Some people have lost both legs above the knee. They need a pair of artificial legs, with sockets, whose knees sense the gait and set their own resistance. The wearer must walk at changing speeds, sit down slowly and stand safely on a bent knee. If power fails, the knee must stiffen and not fold.

The wearer this pair is laid out for has a knee axis 454 mm above the floor. His right limb ends about 90 mm above that axis and his left about 175 mm. He wears size 41 shoes with a 10 mm heel. Prosthetists exchange parts between makers, so the joints follow the trade's patterns: a 34 mm tube, a 16 mm pyramid with four M8 set screws, and a face with four M6 screws on a 36 mm square. The legs meet rain and sweat daily, but no immersion. Structural tests use the methods of ISO 10328 with the loads below.

Knees, adapters and feet for 2,000 pairs are needed a year; each socket follows its wearer's limb. This is a premium product: safety and weight come before cost. The maker is a mid-sized orthopaedic firm that machines, grinds, forms and moulds plastics, bends, welds, prints and assembles electronics. Its suppliers cast, forge, stamp, extrude, heat-treat and coat. None of them laminates carbon fibre.

| Target | Limit |
|---|---|
| Wearer | 125 kg, or 1230 N on either leg at each step |
| Proof load along the leg | 4130 N |
| Proof load on forefoot or heel | 2240 N |
| Knee bend | at least 110° |
| Resistance to bending | 130 N m, from straight to 90° |
| Swing speed | 400°/s |
| Use between charges | 40 h |
| Alignment at foot and socket | at least 6° in any direction |
| Pair, with shoes | at most 7.0 kg |

## Design

## What a step does to the leg

At toe-off the wearer stands on the ball of one foot, 141 mm ahead of the ankle: 1230 N × 0.141 m = 173 N m. The forefoot's proof load makes that 316 N m. The knee must resist 130 N m of bending. It must also stop at straight: with the line of force taken 85 mm ahead of the knee, that stop carries 105 N m.

## Resisting without a drive

The hip swings the leg, so the knee only has to resist.

| Choice | Sized at the limit | Result |
|---|---|---|
| Friction brake, 28 mm radius | 130 N m needs 4.6 kN of rub, or 15.5 kN of clamping at µ 0.3 | Loses: wear and water change the grip |
| Air cylinder at 10 bar | 6.3 kN needs an 89 mm bore | Loses: wider than the shin |
| Oil cylinder | 22 mm bore at 165 bar | Chosen |
| One throttle for both directions | A stiff stance also blocks straightening | Loses to two valves |
| Left socket with a neck 86 mm longer | 72 mm polypropylene neck, 4 mm wall: bends about 1.0° at 130 N m | Loses to a titanium tube, about 0.3° |

## Fitting the cylinder to 125° of bend

The damper stands behind the shin's electronics. Its lower pivot is 188 mm under the knee axis; its upper one sits on a 28 mm lever, 36° above the rear horizontal. The effective arm is 20.7 mm when straight, peaks at 28 and is 18.6 at 90°. So 130 N m makes 6.3 kN and 165 bar when straight, and 7.0 kN and 184 bar at 90°. A relief valve opens at 210 bar, or 8.0 kN.

A 20 mm lever would need 225 bar when straight. A 36 mm lever would stroke 59 mm, and the cylinder has 47.5. With 28 mm the stroke is 45.7 mm.

The lever's dead centre lies at 126°, one degree past the stop. Above about 95° the relief valve therefore limits the moment to less than 130 N m, and at 125° a polyurethane pad takes over. The brief asks for 130 N m only up to 90°, but sitting down on a low seat has still to be tested.

## Two valves and a rod's worth of oil

Each direction has its own rotary valve, with check valves for the return flow. At 400°/s the piston moves 195 mm/s and displaces 4.5 l/min; the check valves are rated for 5.

The valve rotors are 8 mm across and turn 100°. Their flats shut at 75°, and narrow tails meter the stance up to 90°. Seal drag is roughly 25 mm × 0.15 N/mm × 4 mm = 0.015 N m, against the gear motor's rated 0.035. At 600°/s the full 100° takes 0.17 s. An Oldham coupling keeps side load off both shafts.

The entering rod displaces oil, which moves a floating piston 9.4 mm of its 18.5. The rest covers lost, cold and hot oil.

## The knee axis and its stops

A 12 mm hardened shaft is fixed in the head and turns in two needle bearings. The damper's 8.0 kN puts 4.0 kN on each. From the head's face to the bearing's middle is 6.7 mm, which gives 27 N m and about 160 MPa in the shaft.

Two pads sit in one block on two 6 mm cross pins. These stand 10.3 mm apart, with 4.3 mm of casting between them. At 8.4 mm there would be 2.4 mm, which I estimate is close to the casting's fatigue limit; 4.3 mm carry the same force at 0.56 of that stress. In return, the block has only 1.2 mm between each pin and its pad. The straightening pad lies 19 mm ahead of the axis and takes 5.5 kN at 105 N m.

## From shin to floor

The shin is one casting that carries knee, damper and electronics. Its neck clamps the 34 mm tube. Strain gauges on that tube read the ankle moment: with a 26 mm bore, 173 N m gives about 69 MPa, a useful strain in aluminium.

Pyramids are titanium, since their roots are small: I estimate 450 MPa at toe-off, still to be tested. Their receivers' 26 mm bore clears the pyramid's corners at 7° of tilt.

An M10 bolt with 25 kN holds the ankle cap on its housing. The rim opens at about 330 N m, only 4% above the proof load's 316: the least preload that tightening scatter leaves has to be settled before release.

The forefoot spring is 16 mm thick at the housing and 6.5 at the toe. At its root 145 N m on 1900 mm³ gives 76 MPa. A polyurethane wedge stands over the heel strike, so the 4 mm heel plate bends little.

## Sockets that can be remade

Each limb gets a stiff 4 mm frame with a window, and a soft 1.5 mm inner shell that holds suction. A plastic anchor is welded into the neck, and the frame closes under it, on a 3 mm aluminium plate as wide as the neck's end. If the weld tears, the four M6 screws still hold the closed end between this plate and the suction plate. Beside the right receiver's waist the plate stands out 13 mm. There 130 N m puts up to 34 N on each millimetre of its rim, which gives about 290 MPa; a 2 mm plate would have 660, beyond the alloy's yield. Metal sleeves on the plate take the screws' preload past the plastic. A flat on the right neck clears the damper at full bend.

## Materials and processes

| Pieces | Material | Process, and what it asks |
|---|---|---|
| Shin frame | A356, T6 | Investment cast; the hollow opens to the rear, and both pivots are bored in one set-up |
| Knee head | Titanium grade 5 | Drop-forged, then milled; dome and pyramid in one with it |
| Extension, ankle cap, right receiver | Titanium grade 5 | Turned; flats milled |
| Left receiver, sockets' end plates, sensor tube, ankle housing | 7075-T6 | Turned; all but the tube anodised |
| Damper body | 7075-T6 | Milled, honed, hard anodised; straight oil ways, plugged |
| Piston rod; valve rotors | Hardened shaft steel; stainless 420 | Turned, ground; the rod chromed |
| Floating piston | Acetal | Turned |
| Forefoot spring; heel plate | 7075-T6 | Forged with 3° draft; cut from plate |
| Socket; inner shell; anchor | PP; LDPE; PP | Vacuum-formed over the limb's model; the anchor turned |
| Plastic covers; knee cap; foot shell | PC-ABS; TPU; silicone | Moulded; 4,000 knees a year carry the tools |

Bearings, seals, check and relief valves, motors, cells, screws and shoes are bought.

## Leads, assembly and service

The electronics sit in the shin, on the damper and on the tube below, so no cable crosses the knee. The two valve leads have different plugs, so neither fits the other's socket.

The damper is built, filled under vacuum and pinned to the head. The frame receives bearings, electronics, tube and stops. Head and damper then enter from behind, and the shaft and lower pin go in. The valve motors' cover and the knee cap follow, then foot and socket are aligned. A retainer keeps the valve rotors in, so a motor can be changed without opening the oil circuit.

When the cell drops out, a capacitor gives 0.3 A s; stiffening the knee takes about 0.04. The gear heads then hold the valve. If the processor, a motor or its lead fails in swing, nothing shuts the valve and the knee can fold: a second way to shut it must be added before release.

## Against the brief

| Target | Verdict |
|---|---|
| 125 kg at each step | To be tested, in fatigue, by ISO 10328's methods |
| 4130 N along the leg | To be tested; 85 mm ahead of the knee it makes 351 N m, or 18.5 kN on the stop's pad, and pad and pins must be worked out for that |
| 2240 N on the foot | To be tested on the carbon foot; the aluminium one has about 139 MPa at its forefoot spring's root |
| Bend of 110° | Met: 125° |
| 130 N m up to 90° | To be tested: the damper holds 149 N m at 90°, but the socket welds are unproven |
| 400°/s | To be tested; check valves at 4.5 of 5 l/min |
| 40 h | To be tested: 25 mA uses 1.0 of 1.8 Ah, and the rest gives 72,000 valve moves at 0.04 A s, or 1,800 an hour. Steady walking needs more, so the buyer must say how much of the 40 h is walked |
| Alignment of 6° | Met from each pyramid's centre: 7°. This wearer's stance uses 4° at both feet and at the left knee, so only 3° more is left there in that direction |
| 7.0 kg | Missed: about 8.0 kg |
| Knee axis at 454 mm, limb ends 90 and 175 mm above it | Met: 132 + 323 × cos 4° = 454 mm; 89 and 175 mm |
| Size 41 shoes, 10 mm heel | Heel met by the footbed's 3°. Size not shown: a 41 last is 41 × 6.67 = 273 mm long, the drawn foot shell 248, so its length must be matched to the shoe |
| Trade joints | Met: 34 mm tube, 16 mm pyramid with four M8, four M6 on a 36 mm square |
| Changing speeds, sitting, standing on a bent knee | To be tested: sensors and valves are drawn, but the control program isn't there yet |
| Stiff without power; rain | To be tested; the knee sheds splashes but isn't waterproof. Against sweat, the bare steel shaft and 7075 tube still need protection |
| Cost | Not costed |

The excess mass comes largely from metal where carbon would be lighter. The aluminium foot is also stiff and returns little energy. A bought carbon foot for 125 kg, with the trade's pyramid, must replace it; its height, which sets the sensor tube's length, and what it saves have still to be worked out. Will the buyer accept what then stays above 7.0 kg? Two places need watching in the cyclic test: the socket welds, and the casting between the stop pins. If either breaks, the wearer can fall. The closed socket ends are there for a torn weld, but their grip is unproven: a socket left unwelded must prove it at 4130 N and at 130 N m before any leg is released. Leg length is made to measure and can't be adjusted.

Not yet in the model that follows:
- a second way to shut the bending valve if the processor, a motor or its lead fails; release waits for it
- protection against sweat for the steel shaft and the 7075 tube
- a foot shell matched to the size 41 shoe's length
- the carbon foot; release waits for it, and for the buyer's answer on any mass that then stays above 7.0 kg

design.py (build123d, millimetres) builds the pieces and their assembly, and ends with product, the parts list, where each made piece names the folder of its shop programs. Its other words: bodies: what moves as one, the first standing still; joins: how the copies of a body hold; joints: a tree, each at 0 in the pose drawn; stops: copies that meet at the end of a range; loops: pins that close a linkage; springs: their two ends; cables: drawn only; order: each copy with the way it comes from, and how far; show: about six seconds of the product at work; carries: the load of its use; yearly: how many are made in a year; spec: the ratings, loads, sizes and flows of such a product; drives: what moves each axis; balances: it walks, flies, swims or balances; harnesses: wires and cables with their ends, holds and runs, cut to length. Part 1 of 4:

FILE: design.py
"""A pair of above-knee prostheses with processor-controlled hydraulic knees. Copies count from the wearer's right leg (-x)."""
import functools
from math import asin, atan2, cos, degrees, hypot, radians, sin, sqrt, tan

from build123d import *


# ---- Stance
SIDES = (-1, 1)
ANKLE_X, ANKLE_Z = 119, 132  # centre of the foot's dome
SHIN = 323  # from there to the knee axis
LEAN, TOE_OUT = 4, 2
KNEE_RANGE, TILT, TOE_RANGE, BACKED_OFF = 125, 7, 15, 1800

# ---- Modular pyramid joint, about its dome's centre: 16 mm pyramid, four M8 set screws, tilts 7 degrees
DOME_R, DOME_D, DOME_BASE = 25, 35, 17
PYRAMID_ROOT, PYRAMID_TOP, PYRAMID_W, PYRAMID_D, UNDERCUT = 23, 35, 16, 20, 8
ROOT_R = 2  # each pyramid is solid, and in one with its dome and the piece under it
SEAT_D, RECEIVER_BORE, RECEIVER_D, RECEIVER_TOP = 31, 26, 39, 43
SET_SCREW_Z, SHORT_SET, LONG_SET, FACET_R = 30, 16, 20, 17.5
FOUR_HOLE, LOBE_R, LOBE_T, LOBE_WAIST = 36, 7.5, 5, 22  # trade four-hole face, M6 on a 36 mm square
ROUND_D, ROUND_SEAT, ROUND_CLOCK = 62, 33, 30
TUBE_D = 34  # trade 34 mm tube
EXTENSION, EXTENSION_HEAD_D, EXTENSION_HEAD_H = 86, 45, 12
EXTENSION_BORE, SPIGOT_L, SPIGOT_BORE = 31.5, 36, 28.5
CROSS_PIN_D, CROSS_PIN_L, CROSS_PIN_Z, SPRUNG = 4, 35, -12, 0.04
BOND = 0.1  # play of a bonded seat
DRAFT, FORGING_DRAFT, MOULDED_R = 1, 3, 0.7

# ---- Sockets, from the four-hole face. Rows: z, x0, x1, y0, y1
SOCKET_WALL, SHELL_GAP, SHELL_WALL = 4, 0.3, 1.5
BRIM_PLANE, BRIM_FALL = -60, 13  # the brim falls toward the back
ROLL_R, ROLL_ANGLE = 5, 75  # the inner shell's edge is rolled outward over the frame's
SPACER_D, SPACER_HOLE = 10, 10.1  # metal sleeves take the screws' preload off the plastic
VALVE_HOLE_D, VALVE_SEAT_D = 9.5, 17
FLEXION_FLAT = ((26, 0), (26, -5), (60, -5), (60, 31))  # clears the damper when the knee is fully bent and aligned back
FLAT_INSIDE = ((26, 5.4), (26, -5), (60, -5), (60, 36.4))  # the same flat, a wall's thickness further in
END_PLATE_T, END_PLATE_EDGE = 3, 1.5
NECK_FLOOR = END_PLATE_T + SOCKET_WALL  # the frame's end closes between the plate and the anchor
SOCKET_FLOOR = 14.5  # top of the anchor, whose whole rim lies on the neck's wall and is fused to it with a heated tool
SOCKETS = {
    -1: dict(
        rows=((0, -36, 36, -36, 36), (13, -39, 39, -39, 39), (26, -41, 41, -41, 41), (44, -45, 44, -44, 45), (74, -58, 51, -52, 58),
              (108, -66, 54, -57, 66), (150, -71, 56, -60, 72), (200, -76, 58, -63, 78), (245, -81, 61, -65, 84), (277, -84, 65, -66, 88),
              (294, -86, 72, -67, 92), (309, -87, 81, -68, 95), (330, -88, 85, -69, 97), (372, -90, 88, -71, 100), (446, -93, 91, -74, 103)),
        brim=((-100, 422), (-76, 420), (-54, 397), (-31, 367), (4, 347), (38, 331), (70, 321), (100, 326)),
        shell_brim=((-100, 430), (-62, 425), (-31, 391), (3, 372), (41, 364), (70, 342), (100, 312)),
        window=((-47, 108, 28), (39, 110, 28), (45, 297, 18), (-47, 339, 20)),
        anchor=((63.6, 0), (69, 11, -55), (70, SOCKET_FLOOR)), clock=0, valve=0, neck=70, seat=38.5, draw=(0.02, 0, 1)),
    1: dict(
        rows=((-12, -37, 37, -37, 37), (0, -40, 40, -40, 40), (11, -44, 44, -44, 44), (36, -54, 56, -52, 56), (62, -61, 70, -57, 67), (110, -64, 80, -62, 77),
              (158, -67, 84, -65, 84), (204, -70, 87, -68, 90), (226, -76, 88, -69, 94), (240, -81, 89, -70, 96), (280, -85, 91, -72, 99), (360, -89, 95, -76, 103)),
        brim=((-100, 232), (-75, 250), (-42, 266), (-6, 277), (32, 294), (60, 311), (80, 333), (100, 334)),
        shell_brim=((-100, 234), (-75, 252), (-42, 268), (-6, 280), (31, 305), (59, 324), (80, 339), (100, 342)),
        window=((-44, 101, 24), (44, 100, 22), (55, 273, 24), (-40, 240, 24)),
        anchor=((71.5, 0), (79.2, 11, 130), (81.8, SOCKET_FLOOR)), clock=ROUND_CLOCK, valve=180 + ROUND_CLOCK, neck=78, seat=47.6, draw=(-0.035, 0, 1)),
}
BOOT_BORE, BOOT_H, BOOT_TAPER, BOOT_FLOOR_R, BOOT_MOUTH_R = 64, 23, (-0.3, 0.6), 1.5, 3  # round seat of the suction plate
PLATE_H, DUCT_Z, PLATE_GROOVE = 16, 5.5, (61, 11.4, 14.2)
AIR_SEAL_D, AIR_SEAL_T, AIR_SEAL_SEAT = 9, 1.5, 1.2
CUSHION_D, CUSHION_H = 69, 15

# ---- Knee, about its axis; +y is behind. Rows: z, half width, depth of the front, half width of the front's crown, its rise
HEAD_R, HEAD_TOP, HEAD_W, HUB_R, HUB_FRONT, HUB_BLEND, BROW_Y, BROW_ANGLE = 28, 24, 36.6, 11, -10.3, 5.5, -18.5, 136
HEAD_WINDOWS = (((-12.5, 11.5), 15), ((2.5, 14.5), 9))
SHROUD_T, SHROUD_FROM, SHROUD_TO, SHROUD_GAP, SHROUD_SCREW_X, SHROUD_SCREW_ANGLE = 3, 139, 272, 1, 11, 150  # angles count from behind, over the top
LEVER, LEVER_ANGLE = 28, 36  # dead centre at 126 degrees
FORK_W, FORK_FRONT, FORK_ROOF, FORK_OPEN = 12.4, 9, 22.5, 18
SHAFT_D, SHAFT_L, SHAFT_FLAT, SHAFT_SCREW_X, SHAFT_SCREW_L = 12, 58, 5.5, 12.5, 5
BEARING_D, BEARING_W, THRUST_D, THRUST_T = 16, 10, 22, 1.5
BEARING_SEAT = BEARING_D - 0.025  # 16 R6, as a drawn cup HN1210 needs in light metal
MAGNET_D, MAGNET_H, MAGNET_SEAT, HOLDER_D, HOLDER_L = 6, 2.5, 1.5, 8, 4
PIVOT_Z, PIN_D, PIN_PLAY, PIN_HEAD_D, PIN_HEAD_H = -188, 8, 0.03, 12, 2
FRAME_ROWS = ((-219, 29.5, 29.5, 15, 4), (-188, 31, 33, 16, 4.2), (-150, 32.5, 37, 17, 4.5), (-90, 35, 42, 19, 5), (-20, 35, 45, 19, 5), (16, 35, 45, 19, 5))
FRAME_TOP, FRAME_END, FRAME_HALF, FRAME_WALL, FRAME_FLOOR = 16, -219, 35, 2, 7
FRAME_SIDE = ((-60, 16), (16, 16, 15.9), (16, -14, 30), (12, -40, 40), (32, -92, 50), (31, -150, 80), (17, FRAME_END + FRAME_FLOOR, 8), (40, FRAME_END + FRAME_FLOOR),
              (40, -220), (-60, -220))  # rear edge
FRAME_TAPER = ((60, FRAME_END), (92, -145), (120, FRAME_TOP))  # the rear corners run in to the collar
FOOT_WALL, FOOT_FRONT, FOOT_BLEND = ((23, -212), (31, -152)), ((-25, -212), (-36, -165)), 2.5  # the walls thicken toward the floor, and the sides toward the waist
CHEEK_X, CHEEK_FACED, CAST_STOCK = 20, -13, 0.6
PAD_X, PAD_R, PAD_FOOT_X, PIN_SEAT_X, PIN_SEAT_D = 12.5, 8, 15, 29.5, 14  # the lower pivot's pads stand on the floor
LEDGE_Y, LEDGE_TOP, LEDGE_LOW = (-32.5, -28), -7, -17.5  # roof of the electronics
BUMPER, BUMPER_AT, BUFFER, BUFFER_AT, PAD_T, PAD_SEAT = (36, 13, 3.5), 19, (36, 10, 3.5), 20, 5, 1.5  # the two stop pads, and how far out they lie
STOP_BLOCK_L, STOP_BLOCK_GAP = 38.2, 0.8
STOP_PIN_D, STOP_PIN_L, STOP_BOSS_R, DOWEL_TIGHT = 6, 60, 6.5, 0.02
PORT_Y, PORT_BOSS, PORT_MOUTH, PORT_LIP = -38, (14, -32), 9, 3
PORT_THREAD, PORT_PITCH, PORT_L = 7, 0.5, 13  # push-pull socket of size 00
SENSOR_X, SENSOR_D, SENSOR_TAIL, SENSOR_SCREWS = 32.5, 28, (12, -19, -24), ((0, 11), (10.2, -4))
NECK_D, NECK_END_D, NECK_END, NECK_R, FLOOR_BORE = 49, 45, -256, 2.5, 29
CATCHES, CATCH_D, CATCH_BARB = ((5, -42), (20, -88)), 5, 0.7
# Knee cap. Rows: z, half width over the wings, half width of the flank, depth of the tongue's edge, depth of its crown
CAP_ROWS = ((-118, 37.4, 33, 42, 48), (-102, 39.8, 34, 42, 48), (-80, 42, 35, 42, 48), (-58, 40, 34, 42, 48), (-36, 37.6, 32.6, 42.6, 49.6), (-16, 38, 33.2, 44.6, 52), (8, 39.2, 34.4, 46, 53))
CAP_FLANK_Y, CAP_EDGE_X, CAP_BACK = -25, 21, 45
CAP_CROWN, CAP_SLOPE, CAP_ROUND = 21.5, 8, (11, 8)  # its top over the knee axis, how it falls to the rear, and how far sides and front round in
CAP_TOP, CAP_EDGE, CAP_GAP, CAP_MOUTH, PORT_FLAP = 25.5, 1.6, 0.3, (22, -24), (22, 11, 3)
CAP_SIDE = ((-60, 40), (4, 40), (4, 26, 10), (20, 12, 14), (20, -12, 30), (15, -40, 40), (34, -88, 40), (34, -113, 12), (8, -113, 22), (-27, -48, 70), (-27, -2, 3), (-60, -2))
TONGUE_W, TONGUE_END, SLOT_TOP, SLOT_R = 47, -45, -2, 3
BOSS_H, BOSS_R, BOSS_LOBE, BOSS_RINGS, RING_GROOVE_W = 1.3, 14, (-17, 6.5), (9.5, 4.5), 1.2

# ---- Damper, from its lower pivot along its axis
BORE_D, ROD_D, LAND_PLAY, LEAD_IN_D, LEAD_IN_ANGLE = 22, 10, 0.2, 23, 20  # only bush, band and seals touch rod and bore
ROD_PLAY = 0.05  # before the rod is chromed and its bush is pressed in
BODY_HALF, BODY_EDGE, BODY_LOW, BODY_TOP = 14.5, 5, 12, 139
RIB_Y, RIB_HALF, RIB_END, UPPER_RIB_Y, RIB_X, RIB_R = 22, 5, 35, 19, 3, 11
RIB_NICK, RIB_NICK_H = ((8, 22), (18, 12)), 4  # clears the socket's adapter when the knee is fully bent and aligned back
BLOCK_Y, BLOCK_LOW, BLOCK_TOP = 38, 54, 85
WALL_LOW, WALL_TOP = 46, 55  # between compensator and working chamber
CAP_THREAD, FINE, MOUTH_D, MOUTH_L, THREAD_L = 24, 1, 24.4, 4.2, 10.2
RECESS_LOW, RECESS_TOP = 125, 129.5  # the upper port opens into this groove, so no seal passes over its edge
FLANGE_D, FLANGE_H, GLAND_L, GLAND_NOSE_D, WIPER_D, WIPER_H = 28, 2, 13, 21, 14, 3
ROD_SEAL_D, ROD_SEAL_H, ROD_SEAL_ROOM, ROD_BUSH_D, ROD_BUSH_L = 15, 3, 3.5, 17, 7
GLAND_PILOT, PISTON_PILOT = 2, 3  # plain diameters centre gland and piston; their threads only hold them
FOOT_END, FOOT_FLANGE, FOOT_SPIGOT, FOOT_SCREWS, FOOT_EYE = -10, 3, 5.5, (18, 23), ((12, 7), (3, 10))
BREATHER_D, BREATHER_L = 5, 4
VALVE_X, VALVE_Y, VALVE_D, VALVE_L, VALVE_RANGE = 8, 29.5, 8, 17, 100
VALVE_SET = {-1: 87, 1: 0}  # degrees from the open stop: the flats shut at 75, their tails at 90
BLADE_HALF, BLADE_TURN, TAIL_W, TAIL_TURN, BALANCE_D = 2.7, -5, 0.4, -20, 2  # two flats for the swing, and two tails that meter the stance
VALVE_GROOVE, DRAIN_GROOVE, ROTOR_PLAY = (5.4, 3.2, 5.2), (7, 9, 10), 0.02
HOME_R, HOME_PIN_D, HOME_PIN_L, HOME_NOTCH_W, HOME_NOTCH_TOP = 3.2, 1.5, 5, 2, 2.2
RISER_X, RISER_Y, RETURN_Y, PORT_Z, GALLERY_Z, RETURN_Z, UPPER_PORT_Z, COVER_SCREW_Z = 9, 14.5, 17, 67, 79, 44.4, 127.2, 70
PLUG_D, PLUG_L, EXPANDED = 4, 3.2, 0.09  # plugs are expanded in their holes
RISER_D, RISER_THREAD, RISER_PITCH, UPPER_PORT_SLANT = 5.3, 6, 0.75, 30  # the upper port is drilled aslant, through the cylinder's mouth
CHECK_D, CHECK_L, CHECK_NOSE, CHECK_SEAT, CHECK_BALL, CHECK_ROOM = 8, 7, (6.8, 3), 3.6, 4.2, 5.8  # M8 x 1 cartridges, screwed down on a shoulder
FLOOR_CHECK_Y, REAR_CHECK_Y, RELIEF_Y, RELIEF_L, SCREW_PLUG_L = 6, 19, -4.5, 17, 6
PROBE_D, PROBE_L, PROBE_AT = 3, 8, (-BODY_HALF - 2, 4, (WALL_LOW + WALL_TOP) / 2)
PISTON_TOP, PISTON_H, PISTON_NOSE, PISTON_LAND = 124.5, 10, (16, 2), 1.2
RING_GROOVE, RING_W, BACK_UP_T, BAND_W = 19, 2.4, 1.4, 2.5
FLOAT_TOP, FLOAT_H, FLOAT_POCKET, FLOAT_PIP, SPRING_POCKET_D, SPRING_FLOOR = 40, 9, 3.2, (4, 1), 16.5, 7.5  # 1.9 ml of oil in reserve
FLOAT_PLAY, FLOAT_RING = 0.2, 3.5  # acetal grows 0.12 more than its bore in hot oil
EYE_R, EYE_W, EYE_L, BUSH_D, SHORT_BUSH_L, BUSH_TIGHT = 7.5, 12, 18, 10, 10, 0.04
ROD_THREAD, ROD_STUD = 8, 8
MOTOR_PLATE_T, MOTOR_SCREW_Y, PLATE_SCREW_Y, MOTOR_L, MOTOR_SHAFT_L, POST_HALF = 3, 4.5, (26, 34), 31, 10, 3.2  # for the standard N20 face and shaft
RETAINER_T, RETAINER_SCREWS = 3, ((-12.2, 24.5), (12.2, 35.5))
COUPLING_D, COUPLING_L, COUPLING_HUB, COUPLING_GAP = 8, 9.6, 2.5, 0.4
COVER_WALL, COVER_GAP, COVER_LOW, COVER_FRONT, LEAD_SLOT = 1.5, 0.3, -1.5, 15, (34, 7)
EXTENSION_SPRING = dict(wire=1.2, outer=20.3, active_coils=5.7, free_length=74, fitted_length=PISTON_TOP - PISTON_H - WALL_TOP)
FLOAT_SPRING = dict(wire=1.4, outer=16, active_coils=5, free_length=41, fitted_length=FLOAT_TOP - FLOAT_H + FLOAT_POCKET - SPRING_FLOOR)

# ---- Electronics, in the knee's frame
BOARD_W, BOARD_L, BOARD_T, BOARD_Y, BOARD_Z, BOARD_HOLES = 36, 68, 1.2, -23, -124, (29, 46)
BOARD_HOLE_D, ANGLE_HOLE_D, ANGLE_BOARD_T, ANGLE_PLUG_Z = 2.4, 2.2, 1, -21.5
LEADS = {  # socket on the main board, its x, the upper or lower edge, and its nets
    "battery": ("BT1", -4, 1, "BAT GND NTC"), "port": ("J2", -13, 1, "VBUS TX RX GND"), "angle": ("J3", 6, 1, "+3V3 ANGLE GND"), "alarm": ("J4", 13.5, 1, "VBAT ALARM"),
    "bending valve": ("J5", -11.6, -1, "BEND1 BEND2 +3V3 BENDA BENDB GND"), "straightening valve": ("J6", 12.9, -1, "STRAIGHT1 STRAIGHT2 +3V3 STRAIGHTA STRAIGHTB GND"),
    "gauge": ("J7", 4.1, -1, "+3V3 SIG- SIG+ GND"), "thermistor": ("J8", -2.7, -1, "OIL GND")}
LATCHED = ("battery", "bending valve")  # these have JST GH plugs and the others JST SH, so neither valve's plug mates with the other's socket
CELL, CELL_Z, TAPE = (34, 10, 52), -52, (25, 0.8, 40)  # 103450 with its protection circuit
POCKET, POCKET_FRONT, POCKET_WALL = (34.8, 12, 53), -34, 1.4  # the cell may swell by 1.2
KEEPER_X, KEEPER_Z = 9, (-52, -33)
RESERVE, RESERVE_Z = (14, 21, 3.2), 4  # flat supercapacitor on the back of the main board
CARRIER_Y, CARRIER_T, CARRIER_SCREW_Z = -27, 2, (-84.5, -164)
POST_D, POST_HOLE, POST_L = 5, (1.82, 1.68), 7
SHAKER_D, SHAKER_T, SHAKER_Y, SHAKER_Z = 10, 3, -27.5, -56
BEEPER, SOUND_HOLE_D, SOUND_PITCH = (11, 13), 1.5, 3
BULKHEAD, BULKHEAD_T, BULKHEAD_NOTCH = ((-30.5, LEDGE_LOW - COVER_GAP), (-17.2, -29), (-17.2, -158)), 1.1, (26, -72, -62)

# ---- Tube adapter
CLAMP_D, CLAMP_FLANK, CLAMP_LUG_Z, CLAMP_SLIT, SLIT_END, SLIT_END_D = 52, ((22, 2), (19, 27)), (-231, -226), 2.5, -229, 5  # the frame's neck is the clamp
CLAMP_SCREW_Y, CLAMP_SCREW_Z, CLAMP_SEAT_X, CLAMP_SEAT_D = 21, (-249, -237), 7, 9  # two M5 at 5 N m
TUBE_END, TUBE_STEP, TUBE_ROOT_R, GAUGE_Z, GAUGE_W = -278, (38, 3), 10, -264, 10
COLLAR_D, COLLAR_WALL, COLLAR_HUB = (55, 58.6), 1.8, 1.6
ANKLE_RECEIVER_D, ANKLE_CLOCK = 52, 45

# ---- Foot
ANKLE_CAP_D, ANKLE_CAP_LOW = 56, 1
HOUSING_BORE, ANKLE_SPIGOT, ANKLE_PIN_D, ANKLE_PIN_L, ANKLE_PIN_DROP = 53, 6, 3, 6, 2.5
ANKLE_BOSS_Z, ANKLE_HOLLOW_R, ANKLE_HOLLOW_W, ANKLE_HOLLOW_TOP = 4, 14.5, 12, 14
HOUSING_D, HOUSING_FOOT_D, HOUSING_TAPER, HOUSING_LOW = 58, 47, (14, 36), 70
HOUSING_FLOOR, HOUSING_EDGE, HOUSING_BOLTS = 19, 2, (22, 24)
TIE_D, TIE_L, TIE_HOLE, TIE_HEAD, TIE_SEAT = 10, 65, 10.5, 17, 10.5
BED_Z, BED_SLOPE = 21, 3  # the shoe's footbed: 10 mm heel height
KEEL_T, KEEL_TOE_T, KEEL_W, KEEL_ENDS, KEEL_CORNER, KEEL_SPLIT, KEEL_SPLIT_Y = 16, 6.5, 51, (-168, 35), (14, 16), 5, -130
KEEL_EDGE, KEEL_STOCK = 1.5, 1.2
KEEL_TOP, KEEL_UNDER = ((-45, 70), (-117, 64)), ((-46, 60), (-110, 70))  # where each face bends down and up again, and its radius there
KEEL_PLATE, KEEL_PLATE_T, KEEL_PLATE_Y, ANKLE_BOLT_L = (40, 64, 8), 5, 11, 35
HEEL_T, HEEL_ENDS, HEEL_W, TOE_BOLT = 4, (-178, 55), (38, 54), (13.5, -141)
WEDGE_Y, WEDGE_SEAT, WEDGE_W, WEDGE_SLOT = (12, 42), (15, 45), 30, 4  # it stands over the heel strike, so the heel spring bends little
SKIN_WALL, SKIN_TOP = 2.6, 58
HEEL_LIP_Y, TOE_LIP_Y, TOE_WEB_X, SKIN_RIB_Y, SKIN_RIB_H, SKIN_PLAY = 46, -150, 12, (-158, 34), 5, 0.1  # the shell grips the springs

# ---- Shoe, from its footbed. Rows: z, x0, x1, y0, y1, and how far the outline is a footprint rather than an oval
LAST_ROWS = ((0, -47, 47, -189, 62, 1), (12, -48, 48, -190, 64, 1), (24, -46, 46, -187, 64, 0.95), (34, -43, 43, -174, 63, 0.8), (44, -39, 39, -146, 61, 0.5),
             (56, -37, 37, -116, 58, 0.35), (70, -36, 36, -88, 54, 0.3), (84, -35, 35, -62, 52, 0.3), (96, -35, 35, -48, 51, 0.3))
SOLE_ROWS = ((-27, -49, 49, -191, 69, 1), (-12, -50, 50, -193, 68, 1), (0, -49, 49, -192, 65, 1))
FOOTPRINT = ((0.76, 0), (0.7, 0.3), (0.67, 0.58), (0.6, 0.8), (0.45, 0.92), (0.24, 0.98), (0, 1), (-0.24, 0.98), (-0.45, 0.92), (-0.6, 0.8), (-0.68, 0.58), (-0.73, 0.3),
             (-0.82, 0), (-0.94, -0.3), (-0.99, -0.58), (-0.86, -0.79), (-0.6, -0.92), (-0.3, -0.98), (0.02, -1), (0.33, -0.985), (0.64, -0.93), (0.9, -0.8), (1, -0.58), (0.9, -0.3))
UPPER_WALL, OVERLAY, TREAD_T = 3, 0.7, 4
SHOE_COLLAR, PADDING = ((-84, 72), (-56, 77, 20), (-30, 77, 20), (8, 61, 35), (48, 79, 20), (90, 79)), ((-26, 100), (-26, 66), (8, 50, 30), (50, 62, 30), (90, 62), (90, 100))
COLLAR_ROLL = ((20, -80, 70, 2.5), (25, -72, 73, 5.5), (32, -56, 77, 7), (34, -32, 76, 6.5), (32, -12, 69, 6), (30.5, 8, 65, 5.5), (25, 28, 70, 6), (15, 45, 78, 6.5), (0, 52, 81, 7))  # x, y, z, radius
TONGUE_PAD, TONGUE_AT, TONGUE_RISE, TONGUE_WRAP = (58, 48, 12), (0, -66, 79), 38, (0, 15, 2)  # its sizes, middle and slope, and how far its edges lie back
THROAT_W, THROAT_Y = 26, -127
EYESTAY = ((0, -133, 8), (14, -142), (24, -160, 1.5), (21, -134, 20), (25, -116), (25, -60))  # from above, with a prong over the vamp
MESH_PANELS = (((-210, 29), (-160, 29), (-120, 24, 5), (-116, 70), (-210, 70)),  # from the side
               ((-106, 12, 4), (-72, 12, 4), (-92, 52, 4), (-106, 48, 4)), ((-59, 12, 4), (-28, 12, 4), (-62, 60, 4), (-81, 56, 4)), ((-13, 12, 4), (12, 12, 5), (-6, 44, 12), (-48, 62, 3)))
TOE_CAP = ((-210, -1), (-184, -1), (-160, 29), (-177, 29), (-177, 36), (-210, 36))
EYELET_X, EYELET_Y, EYELET_PITCH, EYELETS, EYELET_D, LACE_W = 18, -123, 12, 4, 6, 4
TOE_BUMPER, TOE_LIP = (14, 17, -10), 3.5
SOLE_GROOVES, SOLE_GROOVE_DEPTH = (((-140, -4), (-30, -6), 3), ((-14, -5), (80, -6), 3), ((-4, -12), (80, -14), 4)), 1.5  # ends and width
KNOT = (0, -82, 78)
BOW = (((KNOT, (1, 0.1, 0.4)), ((46, -56, 74), (1, 0.4, -0.7)), ((70, -54, 30), (0, -0.3, -1)), ((54, -66, 22), (-0.6, -0.3, 0.6)), ((36, -84, 62), (-0.6, -0.1, 1)), (KNOT, (-1, 0.3, 0))),
       ((KNOT, (-1, 0.1, 0.5)), ((-37, -68, 76), (-1, 0.2, -0.9)), ((-44, -74, 52), (0, -1, -0.3)), ((-28, -86, 67), (1, 0, 1)), (KNOT, (1, 0.3, 0))),
       ((KNOT, (-1, -0.6, 0)), ((-33, -96, 57), (-0.6, -0.3, -1)), ((-51, -104, 14), (-0.2, -0.2, -1))))


def polar(r, angle):
    return r * cos(radians(angle)), r * sin(radians(angle))


def on_dome(d):
    return sqrt(DOME_R**2 - d * d / 4)


def grid(w, h):
    return [(i * w / 2, j * h / 2) for i in SIDES for j in SIDES]


KNEE_DOME = HEAD_TOP - DOME_BASE
LUG = polar(LEVER, LEVER_ANGLE)
LUG_OUT = HEAD_TOP - LUG[1]
LUG_FLANK = LEVER_ANGLE - degrees(asin(LUG_OUT / LEVER))  # the face under the lugs points at the knee axis
BUMPER_FACE, BUFFER_FACE = Pos(0, -BUMPER_AT, 0), Rot(LUG_FLANK - KNEE_RANGE, 0, 0) * Pos(0, BUFFER_AT, 0)  # where the head lands at each end of its range
STOP_PINS = ((-21.1, -9.2), (-13.8, -16.5))  # as far apart as the stop block allows, which leaves 4.3 of casting between them
STOP_BOSS = (STOP_PINS[1][0] + STOP_BOSS_R, STOP_PINS[1][1] - STOP_BOSS_R)
SHROUD_R = HEAD_R + SHROUD_T
DAMPER_L = hypot(LUG[0], LUG[1] - PIVOT_Z)
DAMPER_TILT = degrees(atan2(LUG[0], LUG[1] - PIVOT_Z))
ROD_LOW = PISTON_TOP - PISTON_PILOT
ROD_L = round(DAMPER_L - EYE_L - ROD_LOW, 2)
FLOAT_RANGE = (FLOAT_TOP + FLOAT_PIP[1] - WALL_LOW, FLOAT_TOP - FLOAT_H - BODY_LOW - FOOT_SPIGOT)  # the rod takes 9.4; the rest is for lost, cold and hot oil
SEAT_Z = on_dome(SEAT_D)
FACE_R = PYRAMID_W / 2 - (PYRAMID_TOP - SET_SCREW_Z) * tan(radians(UNDERCUT))
CLAMP_TOP = FRAME_END + FRAME_FLOOR
TUBE_TOP = CLAMP_TOP - 3
HOUSING_H = ANKLE_Z + ANKLE_CAP_LOW - HOUSING_LOW
KEEL_PLATE_Z = HOUSING_LOW - KEEL_T - KEEL_PLATE_T
PLATE_TOP, TOE_TOP = SKIN_WALL + HEEL_T, SKIN_WALL + HEEL_T + KEEL_TOE_T  # over the footbed
BED = Pos(0, 0, BED_Z) * Rot(BED_SLOPE, 0, 0)
FACES = [Rot(0, 0, a) * Pos(FACE_R, 0, SET_SCREW_Z) * Rot(0, 90 + UNDERCUT, 0) for a in range(0, 360, 90)]  # z points out of each pyramid face
UP, DOWN = (Align.CENTER, Align.CENTER, Align.MIN), (Align.CENTER, Align.CENTER, Align.MAX)
X, Y, Z = Vector(1, 0, 0), Vector(0, 1, 0), Vector(0, 0, 1)


def point(frame, *p):
    return (frame * Pos(*p)).position


def way(frame, v):
    return point(frame, *v) - frame.position


def stroke(bend):
    """How far the piston has gone in at that knee angle."""
    y, z = polar(LEVER, LEVER_ANGLE - bend)
    return DAMPER_L - hypot(y, z - PIVOT_Z)


# ---- Features that the pieces share
def turned(profile, mode=Mode.ADD, at=Plane.XY):
    """Revolves (diameter, z) points about Z; a third number is the radius of the arc that leads to the point."""
    with BuildSketch(Plane(at.origin, at.x_dir, -at.y_dir)) as half:
        with BuildLine():
            points = [(0, profile[0][1]), *profile, (0, profile[-1][1]), (0, profile[0][1])]
            for a, b in zip(points, points[1:]):
                ends = (a[0] / 2, a[1]), (b[0] / 2, b[1])
                if len(b) > 2:
                    RadiusArc(*ends, b[2])
                elif ends[0] != ends[1]:
                    Line(*ends)
        make_face()
    revolve(half.sketch, Axis(at.origin, at.z_dir), mode=mode)


def groove(d, root, z0, z1):
    return [(d, z0), (root, z0), (root, z1), (d, z1)]


def outline(corners, plane=Plane.XY):
    """A polygon; a third number rounds that corner."""
    with BuildSketch() as sketch:
        with BuildLine():
            Polyline(*[c[:2] for c in corners], close=True)
        make_face()
        for c in corners:
            if len(c) > 2:
                fillet(sketch.vertices().sort_by_distance((c[0], c[1], 0))[0], c[2])
    return plane * sketch.face()


def across(corners, half=120, mode=Mode.INTERSECT):
    """Extrudes a side view to both sides."""
    return extrude(outline(corners, Plane.YZ.offset(-half)), 2 * half, dir=X, mode=mode)


def drafted(x, y, z, mode=Mode.ADD, draft=DRAFT, r=0):
    """A moulded block with its sizes at the first y; it narrows toward the second, or widens with a negative draft."""
    corners = [(x[i], z[j], r) if r else (x[i], z[j]) for i, j in ((0, 0), (1, 0), (1, 1), (0, 1))]
    extrude(outline(corners, Plane.XZ.offset(-y[0])), abs(y[1] - y[0]), dir=(Y * (y[1] - y[0])).normalized(), taper=draft, mode=mode)


def block(x, y, z, mode=Mode.ADD):
    with Locations((min(x), min(y), min(z))):
        Box(abs(x[1] - x[0]), abs(y[1] - y[0]), abs(z[1] - z[0]), align=Align.MIN, mode=mode)


def peg(at, along, d, length, mode=Mode.ADD):
    with Locations(Plane(at, z_dir=along)):
        Cylinder(d / 2, length, align=UP, mode=mode)


def hole(at, along, d, depth, **more):
    """A drilled hole, deep to its full diameter; more: tap, tap_depth, pitch, ream, countersink, flat."""
    return dict(at=tuple(at), along=tuple(along), d=d, depth=depth, **more)


def drilled(holes):
    for h in holes:
        at, d = Plane(h["at"], z_dir=h["along"]), h.get("ream", h["d"])
        turned([(d, 0), (d, h["depth"]), (h["d"], h["depth"]), (0, h["depth"] + (0 if "flat" in h else 0.3 * h["d"]))], Mode.SUBTRACT, at)
        if "tap" in h:
            peg(h["at"], h["along"], h["tap"], h["tap_depth"], Mode.SUBTRACT)
        if "countersink" in h:
            turned([(h["countersink"] + 2, -1), (0, h["countersink"] / 2)], Mode.SUBTRACT, at)


def even(rows, count):
    """Rows at even steps, on curves that pass through the given ones without overshoot."""
    steps = [hypot(b[0] - a[0], max(abs(v - u) for u, v in zip(a[1:5], b[1:5]))) for a, b in zip(rows, rows[1:])]
    rates = [[(v - u) / h for u, v in zip(a, b)] for a, b, h in zip(rows, rows[1:], steps)]
    slopes = [rates[0], *([2 * p * q / (p + q) if p * q > 0 else 0 for p, q in zip(a, b)] for a, b in zip(rates, rates[1:])), rates[-1]]
    out = []
    for i in range(count):
        s, k = i * sum(steps) / (count - 1), 0
        while k < len(steps) - 1 and s > steps[k]:
            s, k = s - steps[k], k + 1
        t, h = s / steps[k], steps[k]
        out.append([(1 + 2 * t) * (1 - t) ** 2 * a + t * (1 - t) ** 2 * h * p + t * t * (3 - 2 * t) * b + t * t * (t - 1) * h * q
                    for a, b, p, q in zip(rows[k], rows[k + 1], slopes[k], slopes[k + 1])])
    return out


def closed_curve(points):
    return Wire([Edge.make_spline(points, periodic=True, parameters=list(range(len(points) + 1)))])


def oval(z, x0, x1, y0, y1, foot=0):
    circle = [polar(1, 360 * k / len(FOOTPRINT)) for k in range(len(FOOTPRINT))]
    unit = [(u + foot * (p - u), v + foot * (q - v)) for (u, v), (p, q) in zip(circle, FOOTPRINT)]
    points = [Vector((x0 + x1 + u * (x1 - x0)) / 2, (y0 + y1 + v * (y1 - y0)) / 2, z) for u, v in unit[5:] + unit[:5]]
    return closed_curve(points)


@functools.cache
def limb(rows, inset=0, count=40):
    """A smooth upright body through its rows, or the one that lies inset under its skin."""
    rows, sections = even(rows, count), []
    for k, row in enumerate(rows):
        a, b = rows[max(k - 1, 0)], rows[min(k + 1, count - 1)]
        sides = [row[i] + inset * hypot(1, (b[i] - a[i]) / (b[0] - a[0])) * (1 if i % 2 else -1) for i in range(1, 5)]
        sections.append(oval(row[0], *sides, *row[5:]))
    return Solid.make_loft(sections)


def between(solid, z0, z1=500):
    with BuildPart() as part:
        add(solid)
        block((-300, 300), (-300, 300), (z0, z1), Mode.INTERSECT)
    return part.part


def channel(z, half, depth, crown, rise, inset=0, back=45):
    """The shin's section: flat sides, curved flanks and a crowned front."""
    side, cx, cy = half - inset, crown - 0.58 * inset, rise - depth + 0.82 * inset
    with BuildLine() as line:
        Polyline((-side, 0, z), (-side, back, z), (side, back, z), (side, 0, z))
        TangentArc((side, 0, z), (cx, cy, z), tangent=-Y)
        ThreePointArc((cx, cy, z), (0, inset - depth, z), (-cx, cy, z))
        TangentArc((-side, 0, z), (-cx, cy, z), tangent=-Y)
    return line.wire()


@functools.cache
def shin(rows, inset=0, back=45):
    return Solid.make_loft([channel(*row, inset, back) for row in even(rows, 12)])


def handed(part, side):
    """The right foot's piece, or its mirror image for the left."""
    with BuildPart() as piece:
        add(part)
        if side > 0:
            mirror(about=Plane.YZ, mode=Mode.REPLACE)
    return piece.part


# ---- Sockets
def brim_cut(points):
    plane = Plane.XZ.offset(-BRIM_PLANE)
    with BuildSketch(plane) as above:
        with BuildLine():
            Spline(*points)
            Polyline(points[-1], (points[-1][0], 500), (points[0][0], 500), points[0])
        make_face()
    fall = Vector(0, *polar(1, -BRIM_FALL))
    extrude(above.sketch.moved(Location(fall * -40)), 240, dir=fall, mode=Mode.SUBTRACT)


BOOT_FLOOR = SOCKET_FLOOR + SHELL_WALL
VALVE_Z, BOOT_TOP = BOOT_FLOOR + DUCT_Z, BOOT_FLOOR + BOOT_H


def spacer_holes(size, z, depth, d=SPACER_HOLE):
    return [hole(point(Rot(0, 0, size["clock"]), x, y, z), Z, d, depth + 1) for x, y in grid(FOUR_HOLE, FOUR_HOLE)]


def valve_hole(size, r, depth):
    return hole((*polar(r, size["valve"]), VALVE_Z), (*polar(-1, size["valve"]), 0), VALVE_HOLE_D, depth + 3)


def make_socket(side):
    """Stiff outer frame, vacuum-formed over the limb's model and the anchor, under which it closes."""
    size = SOCKETS[side]
    low, high = (size["neck"], END_PLATE_T), (size["neck"] + 10, END_PLATE_T + 5)  # the bevel round its closed end
    with BuildPart() as room:
        add(between(limb(size["rows"], SOCKET_WALL), NECK_FLOOR))
        if side < 0:
            across(FLAT_INSIDE, mode=Mode.SUBTRACT)
    with BuildPart() as socket:
        add(limb(size["rows"]))
        add(room.part, mode=Mode.SUBTRACT)
        brim_cut(size["brim"])
        extrude(outline(size["window"], Plane.XZ), 100, dir=-Y, mode=Mode.SUBTRACT)
        turned([low, high, (400, high[1]), (400, 500)], Mode.INTERSECT)
        if side < 0:
            across(FLEXION_FLAT, mode=Mode.SUBTRACT)
        valve = valve_hole(size, size["seat"], SOCKET_WALL)
        peg(valve["at"], -Vector(valve["along"]), VALVE_SEAT_D, 20, Mode.SUBTRACT)
        drilled([valve, *spacer_holes(size, 0, NECK_FLOOR)])
    return socket.part


def make_end_plate(side):
    """Backs the frame's closed end out to its wall, so that the four screws hold it even without the weld"""
    size = SOCKETS[side]
    with BuildPart() as plate:
        turned([(size["neck"] - 2 * END_PLATE_EDGE, 0), (size["neck"], END_PLATE_EDGE), (size["neck"], END_PLATE_T)])
        if side < 0:
            across(FLEXION_FLAT, mode=Mode.SUBTRACT)
        drilled([hole((0, 0, 0), Z, RECEIVER_BORE, END_PLATE_T + 1), *spacer_holes(size, 0, END_PLATE_T, 6.6)])
    return plate.part


def make_anchor(side):
    """Fills the frame's neck over its closed end, and is welded to it"""
    size = SOCKETS[side]
    with BuildPart() as anchor:
        turned(size["anchor"])
        block((-50, 50), (-50, 50), (-1, NECK_FLOOR), Mode.SUBTRACT)
        if side < 0:
            across(FLAT_INSIDE, mode=Mode.SUBTRACT)
        drilled(spacer_holes(size, 0, SOCKET_FLOOR))
    return anchor.part


def crossing(below):
    """The place between 0 and 1 at which below() stops being true."""
    t = 0.5
    for k in range(2, 26):
        t += (1 if below(t) else -1) / 2**k
    return t


@functools.cache
def meridians(rows, inset, brim, count=48, steps=44):
    """Lines up a socket's wall from the boot to a brim, as points with their outward normals."""
    wall, edge = limb(rows, inset).faces().sort_by(SortBy.AREA)[-1], Edge.make_spline([Vector(p) for p in brim])

    def under_brim(p):
        return p.Z + (p.Y - BRIM_PLANE) * tan(radians(BRIM_FALL)) < next(a.Y + (b.Y - a.Y) * (p.X - a.X) / (b.X - a.X) for a, b in zip(trace, trace[1:]) if b.X > p.X)

    trace, lines = edge.positions([k / 200 for k in range(201)]), []
    low = crossing(lambda v: wall.position_at(0, v).Z < BOOT_TOP)
    for u in (k / count for k in range(count)):
        high = crossing(lambda v: under_brim(wall.position_at(u, v)))
        lines.append([(wall.position_at(u, v), wall.normal_at(u, v)) for v in (low + (high - low) * k / steps for k in range(steps + 1))])
    return lines


def shell_rings(side, depth):
    """Rings of points up the inner shell's wall, and on round its rolled edge, so deep under its outer face."""
    size, inset = SOCKETS[side], SHELL_GAP + depth
    *levels, brim = zip(*meridians(size["rows"], SOCKET_WALL, size["shell_brim"]))
    drop = 0.7 * (SHELL_WALL - depth)
    foot = [Vector(p.X, p.Y, BOOT_TOP - drop) - Vector(n.X, n.Y) * (inset - drop * n.Z) / (1 - n.Z**2) for p, n in levels[0]]
    wall = [foot, *[[p - n * inset for p, n in level] for level in (*levels[1:], brim)]]
    ups = [n.cross(brim[(k + 1) % len(brim)][0] - brim[k - 1][0]).normalized() for k, (_, n) in enumerate(brim)]

    def rolled(r, angle):
        back, rise = polar(r, angle)
        return [p + n * (ROLL_R - SHELL_GAP - back) + up * rise for (p, n), up in zip(brim, ups)]

    thick = [b - a for a, b in zip(rolled(ROLL_R, ROLL_ANGLE), rolled(ROLL_R + 1, ROLL_ANGLE))]
    upright = [(Z / t.Z - t) * depth for t in thick]  # the edge is trimmed upright
    return wall, [[p + shift * k / 5 for p, shift in zip(rolled(ROLL_R + depth, ROLL_ANGLE * k / 5), upright)] for k in range(6)]


def skinned(*bands):
    """A solid whose skin is lofted band by band through rings of points; its first and last rings are flat."""
    bands = [[closed_curve(points) for points in band] for band in bands]
    return Solid(Shell([Face(bands[0][0]), *[face for band in bands for face in Shell.make_loft(band).faces()], Face(bands[-1][-1])]))


def boot(out):
    """The round seat at the shell's end, so far outside its bore."""
    (low, high), floor, mouth = (BOOT_BORE + more + 2 * out for more in BOOT_TAPER), BOOT_FLOOR_R + out, BOOT_MOUTH_R - out
    return [(low - 2 * floor, BOOT_FLOOR - out), (low, BOOT_FLOOR + BOOT_FLOOR_R, -floor), (high, BOOT_TOP - BOOT_MOUTH_R), (high + 2 * mouth, BOOT_TOP - out, mouth)]


def make_inner_shell(side):
    """Soft polyethylene sheet, vacuum-formed over the limb's model: airtight, and free to flex in the window and at the brim."""
    size = SOCKETS[side]
    (outer, under), (inner, over) = shell_rings(side, 0), shell_rings(side, SHELL_WALL)
    with BuildPart() as shell:
        add(skinned([[p - Z * SHELL_WALL for p in inner[0]], outer[0]], outer, under, [under[-1], over[-1]], over[::-1], inner[::-1]))
        turned(boot(SHELL_WALL))
        turned(boot(0), Mode.SUBTRACT)
        drilled(shell_holes(size))
    return shell.part


def shell_holes(size):
    return [*spacer_holes(size, SOCKET_FLOOR, SHELL_WALL), valve_hole(size, BOOT_BORE / 2 + SHELL_WALL + 1, SHELL_WALL)]


PLATE_D = BOOT_BORE - 0.4
PLATE_OUTSIDE = [(PLATE_D - 2, 0), (PLATE_D, 1), *groove(PLATE_D, *PLATE_GROOVE), (PLATE_D, PLATE_H - 0.5), (PLATE_D - 1, PLATE_H)]
PLATE_HOLES = [*[hole((x, y, 0), Z, 5, 12.5, tap=6, tap_depth=10.7) for x, y in grid(FOUR_HOLE, FOUR_HOLE)],
               hole((PLATE_D / 2, 0, DUCT_Z), -X, 5, PLATE_D / 2 + 2, tap=6, tap_depth=11), hole((0, 0, PLATE_H), -Z, 3, PLATE_H - DUCT_Z)]
PLATE_POCKETS = [hole((*polar(FOUR_HOLE / 2, a), 0), Z, 20, PLATE_H - 3, flat=True) for a in (90, 180, 270)]


def make_suction_plate():
    """Anchors the four-hole adapter, and leads the air from under the limb to the valve"""
    with BuildPart() as plate:
        turned(PLATE_OUTSIDE)
        peg((PLATE_D / 2, 0, DUCT_Z), -X, AIR_SEAL_D + 0.6, AIR_SEAL_SEAT, Mode.SUBTRACT)
        drilled(PLATE_HOLES + PLATE_POCKETS)
    return plate.part


CUSHION_OUTSIDE = [(BOOT_BORE - 1, 0), (BOOT_BORE - 0.5, 6), (CUSHION_D, CUSHION_H)]
CUSHION_DISH = [(0, 7), (CUSHION_D - 6, CUSHION_H, -66)]
CUSHION_PLENUM = [(40, 0), (38, 2)]
CUSHION_VENTS = [polar(12, a) for a in range(0, 360, 60)]


def make_end_cushion():
    """A dish under the limb's end, with vents into a plenum over the plate"""
    with BuildPart() as cushion:
        turned(CUSHION_OUTSIDE)
        turned(CUSHION_DISH, Mode.SUBTRACT)
        turned(CUSHION_PLENUM, Mode.SUBTRACT)
        with Locations(*CUSHION_VENTS):
            Cylinder(1.5, CUSHION_H, align=UP, mode=Mode.SUBTRACT)
    return cushion.part


def make_air_valve(side):
    neck = SOCKETS[side]["seat"] - PLATE_D / 2 + 0.2
    with BuildPart() as valve:
        turned([(5, -9), (6, -8.5), (6, 0), (9, 0), (9, neck), (16, neck), (16, neck + 4), (14, neck + 5), (9, neck + 5), (9, neck + 4), (6, neck + 4), (6, neck + 6), (5, neck + 6.5)])
        peg((0, 0, -9), Z, 2.5, neck + 16, Mode.SUBTRACT)
    return valve.part


# ---- Pyramid joints
ROOT_DROP = (SET_SCREW_Z - PYRAMID_ROOT) / cos(radians(UNDERCUT))  # down a face, from its screw to its root
PYRAMID_OUTSIDE = [(DOME_D, DOME_BASE), (DOME_D, on_dome(DOME_D)),
                   (PYRAMID_D, on_dome(PYRAMID_D), -DOME_R), (PYRAMID_D, PYRAMID_ROOT + 1), (PYRAMID_D - 2.6, PYRAMID_TOP)]  # its corners taper to clear the bore
SEAT = [(SEAT_D, SEAT_Z), (RECEIVER_BORE, on_dome(RECEIVER_BORE), -DOME_R)]
OPEN_SEAT = [*SEAT, (RECEIVER_BORE, RECEIVER_TOP)]


def pyramid_faces(dome=Location()):
    """Four undercut faces, each with a radius at its root."""
    flank = outline(((ROOT_DROP, 0, ROOT_R), (ROOT_DROP, PYRAMID_W), (-PYRAMID_W, PYRAMID_W), (-PYRAMID_W, 0)), Plane.XZ)
    for face in FACES:
        extrude(dome * face * flank, PYRAMID_D, both=True, mode=Mode.SUBTRACT)


def set_screw_holes(d):
    reach = d / 2 + 1 - FACE_R
    return [hole(point(face, 0, 0, reach), way(face, -Z), 6.8, reach + 1, tap=8, tap_depth=reach - 1.5) for face in FACES]


LOBE_Z = RECEIVER_TOP - LOBE_T
LOBED_D = round(FOUR_HOLE * sqrt(2) + 2 * LOBE_R + 1)
LOBED_OUTSIDE = [(RECEIVER_D - 3, SEAT_Z), (RECEIVER_D, SEAT_Z + 2.5), (RECEIVER_D, LOBE_Z), (LOBED_D, LOBE_Z), (LOBED_D, RECEIVER_TOP)]

LOBED_HOLES = [hole((x, y, LOBE_Z), Z, 6.6, LOBE_T + 1, countersink=13.44) for x, y in grid(FOUR_HOLE, FOUR_HOLE)]


def lobed_face():
    """Four round lobes with hollow sides between them."""
    half = FOUR_HOLE / 2
    rise = LOBE_WAIST - half
    hollow = (half**2 + rise**2 - LOBE_R**2) / (2 * (LOBE_R - rise))
    touch = Vector(half, half) + Vector(rise + hollow, -half).normalized() * LOBE_R
    with BuildSketch() as sketch:
        with BuildLine():
            for angle in range(0, 360, 90):
                a, b, c, d, e = [Vector(p).rotate(Axis.Z, angle) for p in ((touch.X, -touch.Y), (LOBE_WAIST, 0), touch, polar(half * sqrt(2) + LOBE_R, 45), (touch.Y, touch.X))]
                ThreePointArc(a, b, c)
                ThreePointArc(c, d, e)
        make_face()
    return sketch.face()


def make_lobed_receiver():
    with BuildPart() as receiver:
        turned(LOBED_OUTSIDE)
        turned(OPEN_SEAT, Mode.SUBTRACT)
        extrude(lobed_face(), RECEIVER_TOP + 1, dir=Z, mode=Mode.INTERSECT)
        with PolarLocations(FACET_R, 4, 45):
            Box(5, RECEIVER_D / 2, LOBE_Z, align=(Align.MIN, Align.CENTER, Align.MIN), mode=Mode.SUBTRACT)
        drilled(LOBED_HOLES + set_screw_holes(RECEIVER_D))
    return receiver.part


ROUND_OUTSIDE = [(ROUND_D - 12, SEAT_Z), (ROUND_D, SEAT_Z + 8, -12), (ROUND_D, RECEIVER_TOP - 0.5), (ROUND_D - 1, RECEIVER_TOP)]
SCALLOP_W = 12


def make_round_receiver():
    with BuildPart() as receiver:
        turned(ROUND_OUTSIDE)
        turned(OPEN_SEAT, Mode.SUBTRACT)
        with BuildSketch():
            with PolarLocations(FOUR_HOLE / sqrt(2) + 5, 4, 45):
                SlotCenterToCenter(10, SCALLOP_W)
        extrude(amount=ROUND_SEAT, mode=Mode.SUBTRACT)
        with Locations(*grid(FOUR_HOLE, FOUR_HOLE)):
            Cylinder(3.3, RECEIVER_TOP, align=UP, mode=Mode.SUBTRACT)
        drilled(set_screw_holes(ROUND_D))
    return receiver.part


EXTENSION_TOP = EXTENSION + DOME_BASE - EXTENSION_HEAD_H
EXTENSION_OUTSIDE = [(RECEIVER_D - 3, SEAT_Z), (RECEIVER_D, SEAT_Z + 2.5), (RECEIVER_D, 36), (TUBE_D, 41), (TUBE_D, EXTENSION_TOP)]
EXTENSION_INSIDE = [*SEAT, (RECEIVER_BORE, 42), (EXTENSION_BORE, 46), (EXTENSION_BORE, EXTENSION_TOP - 0.3), (EXTENSION_BORE + 0.6, EXTENSION_TOP)]


def cross_pin_holes(shoulder, clock=0):
    """A spring pin clocks the extension's head to its receiver."""
    return [hole((*polar(TUBE_D / 2, a), shoulder + CROSS_PIN_Z), (*polar(-1, a), 0), CROSS_PIN_D, 6) for a in (clock - 90, clock + 90)]


def make_extension_tube():
    with BuildPart() as tube:
        turned(EXTENSION_OUTSIDE)
        turned(EXTENSION_INSIDE, Mode.SUBTRACT)
        drilled(set_screw_holes(RECEIVER_D) + cross_pin_holes(EXTENSION_TOP, ROUND_CLOCK))
    return tube.part


SPIGOT_D, SPIGOT_TOP = EXTENSION_BORE - BOND, DOME_BASE - EXTENSION_HEAD_H
SPIGOT_END = SPIGOT_TOP - SPIGOT_L
EXTENSION_HEAD_OUTSIDE = [(SPIGOT_D - 1, SPIGOT_END), (SPIGOT_D, SPIGOT_END + 0.5), (SPIGOT_D, SPIGOT_TOP), (EXTENSION_HEAD_D - 4, SPIGOT_TOP), (EXTENSION_HEAD_D, SPIGOT_TOP + 2),
                          (EXTENSION_HEAD_D, DOME_BASE - 5), (DOME_D + 1, DOME_BASE, -DOME_R), *PYRAMID_OUTSIDE[1:]]
EXTENSION_HEAD_INSIDE = [(SPIGOT_BORE, SPIGOT_END), (SPIGOT_BORE, DOME_BASE - 5), (SPIGOT_BORE - 10, DOME_BASE, -5)]


def make_extension_head():
    with BuildPart() as head:
        turned(EXTENSION_HEAD_OUTSIDE)
        turned(EXTENSION_HEAD_INSIDE, Mode.SUBTRACT)
        pyramid_faces()
        drilled(cross_pin_holes(SPIGOT_TOP))
    return head.part


# ---- Knee
HEAD_SET_HOLES = [hole((s * SHAFT_SCREW_X, HUB_R + 2, 0), -Y, 4.2, HUB_R + 1, tap=5, tap_depth=HUB_R - 1) for s in SIDES]
HEAD_DOME = [(d, z + KNEE_DOME, *arc) for d, z, *arc in PYRAMID_OUTSIDE]


def shroud_holes(r, d, depth, **more):
    return [hole((s * SHROUD_SCREW_X, *polar(r, SHROUD_SCREW_ANGLE)), (0, *polar(-1, SHROUD_SCREW_ANGLE)), d, depth, **more) for s in SIDES]


DRUM_HOLES, SHROUD_HOLES = shroud_holes(HEAD_R, 2.5, 9, tap=3, tap_depth=7.5), shroud_holes(SHROUD_R, 3.4, SHROUD_T + 1, countersink=6.72)


def head_face():
    """Side view of the head: a drum in front, the stop face under it, the hub, and the lug behind."""
    brow, root, flank = polar(HEAD_R, BROW_ANGLE), polar(HUB_R, LUG_FLANK), polar(sqrt(LEVER**2 - LUG_OUT**2), LUG_FLANK)
    with BuildSketch() as sketch:
        with BuildLine():
            RadiusArc((-HEAD_R, 0), brow, HEAD_R)
            Polyline(brow, (BROW_Y, HEAD_TOP), (LUG[0], HEAD_TOP))
            TangentArc((LUG[0], HEAD_TOP), flank, tangent=(1, 0))
            Line(flank, root)
            ThreePointArc(root, (0, -HUB_R), (-HUB_R, 0))
            Line((-HUB_R, 0), (-HEAD_R, 0))
        make_face()
        fillet([sketch.vertices().sort_by_distance((*c, 0))[0] for c in (brow, root, (-HUB_R, 0))], HUB_BLEND)
    return Plane.YZ * sketch.face()


def make_knee_head():
    fork = (-FORK_W / 2, FORK_W / 2)
    with BuildPart() as head:
        extrude(head_face(), HEAD_W / 2, both=True)
        across(((-40, 0), (HUB_FRONT, 0, 1), (HUB_FRONT, -HUB_R), (-40, -HUB_R)), mode=Mode.SUBTRACT)
        turned(HEAD_DOME)
        pyramid_faces(Pos(0, 0, KNEE_DOME))
        extrude(outline(((fork[0], 40), *[(x, FORK_FRONT, HUB_BLEND) for x in fork], (fork[1], 40))), FORK_ROOF, dir=Z, mode=Mode.SUBTRACT)
        for front, roof in ((-HEAD_R, 0), (FORK_OPEN, HEAD_TOP)):
            block(fork, (front, 40), (-HUB_R, roof), Mode.SUBTRACT)
        for centre, d in (((0, 0), SHAFT_D), (LUG, PIN_D), *HEAD_WINDOWS):
            turned([(d + 1, -HEAD_W / 2), (d, 0.5 - HEAD_W / 2), (d, HEAD_W / 2 - 0.5), (d + 1, HEAD_W / 2)], Mode.SUBTRACT, Plane((0, *centre), z_dir=X))
        drilled(HEAD_SET_HOLES + DRUM_HOLES)
    return head.part


def make_head_cover():
    """Shuts the cap's mouth at every angle of the knee; as the knee straightens, it runs in round the stop block."""
    with BuildPart() as cover:
        with BuildSketch(Plane.XY.rotated((SHROUD_FROM, 0, 0))) as section:
            with Locations((0, HEAD_R)):
                Rectangle(HEAD_W, SHROUD_T, align=(Align.CENTER, Align.MIN))
        revolve(section.sketch, Axis.X, SHROUD_TO - SHROUD_FROM)
        drilled(SHROUD_HOLES)
    return cover.part


JOURNAL_D, SHAFT_FLAT_L = SHAFT_D - 0.01, 32


def shaft_outside(d=JOURNAL_D):
    end = JOURNAL_D - 1.2
    return [(end, -SHAFT_L / 2), (d, (d - end - SHAFT_L) / 2), (d, (SHAFT_L - d + end) / 2), (end, SHAFT_L / 2)]


def make_main_shaft():
    with BuildPart() as shaft:
        turned(shaft_outside())
        block((-10, 10), (SHAFT_FLAT, 10), (-SHAFT_FLAT_L / 2, SHAFT_FLAT_L / 2), Mode.SUBTRACT)
        peg((0, 0, SHAFT_L / 2), -Z, HOLDER_D, HOLDER_L, Mode.SUBTRACT)
    return shaft.part


HOLDER_OUTSIDE = [(HOLDER_D - BOND - 0.8, -HOLDER_L), (HOLDER_D - BOND, 0.4 - HOLDER_L), (HOLDER_D - BOND, 0)]


def make_magnet_holder():
    """Keeps the magnet off the steel shaft, so that 42 mT reach the angle sensor"""
    with BuildPart() as holder:
        turned(HOLDER_OUTSIDE)
        peg((0, 0, 0), -Z, MAGNET_D + BOND, MAGNET_SEAT, Mode.SUBTRACT)
    return holder.part


UPPER_GRIP, LOWER_GRIP = HEAD_W + 0.1, 2 * PIN_SEAT_X + 0.1


def pin_outside(grip, d=PIN_D - PIN_PLAY):
    """Headed, with a groove for a DIN 6799 clip."""
    return [(PIN_HEAD_D - 1.2, -PIN_HEAD_H), (PIN_HEAD_D, 0.6 - PIN_HEAD_H), (PIN_HEAD_D, 0), *groove(d, PIN_D - 0.6, 0, 1)[1:], *groove(d, 6, grip, grip + 0.75),
            (d, grip + 2.4 - (d - 7) / 2), (7, grip + 2.4)]


def make_pin(grip):
    with BuildPart() as pin:
        turned(pin_outside(grip))
    return pin.part


PORT_HOLE = hole((0, PORT_Y, FRAME_TOP), -Z, PORT_THREAD - PORT_PITCH, FRAME_TOP - LEDGE_LOW + 2, tap=PORT_THREAD, pitch=PORT_PITCH, tap_depth=10)
SENSOR_HOLES = [hole((SENSOR_X, y, z), -X, 1.6, 6.5, tap=2, tap_depth=5) for y, z in SENSOR_SCREWS]
CARRIER_HOLES = [hole((0, CARRIER_Y, z), -Y, 2.5, 6.2, tap=3, tap_depth=5) for z in CARRIER_SCREW_Z]
CLAMP_HOLES = [h for z in CLAMP_SCREW_Z for h in (hole((CLAMP_SEAT_X, CLAMP_SCREW_Y, z), -X, 5.5, CLAMP_SEAT_X, flat=True), hole((0, CLAMP_SCREW_Y, z), -X, 4.2, 23, tap=5, tap_depth=20))]
SLIT_HOLE = hole((0, CLAMP_D / 2, SLIT_END), -Y, SLIT_END_D, (CLAMP_D - TUBE_D) / 2 + 1)


@functools.cache
def frame_blank():
    """The frame's outside, before it is hollowed."""
    with BuildPart() as lug:
        turned([(CLAMP_D, NECK_END), (CLAMP_D, CLAMP_LUG_Z[0]), (NECK_END_D, CLAMP_LUG_Z[1])])
        flanks = outline([(s * x, y) for s in SIDES for x, y in CLAMP_FLANK[::s]], Plane.XY.offset(NECK_END))  # they run out into the neck
        extrude(flanks, FRAME_END - NECK_END, dir=Z, mode=Mode.INTERSECT)
    with BuildPart() as blank:
        add(shin(FRAME_ROWS))
        across(FRAME_SIDE)
        turned(FRAME_TAPER, Mode.INTERSECT)
        turned([(NECK_END_D, NECK_END), (NECK_D, CLAMP_LUG_Z[1]), (NECK_D, FRAME_END - NECK_R), (NECK_D + 2 * NECK_R, FRAME_END, NECK_R)])
        add(lug.part)
    return blank.part
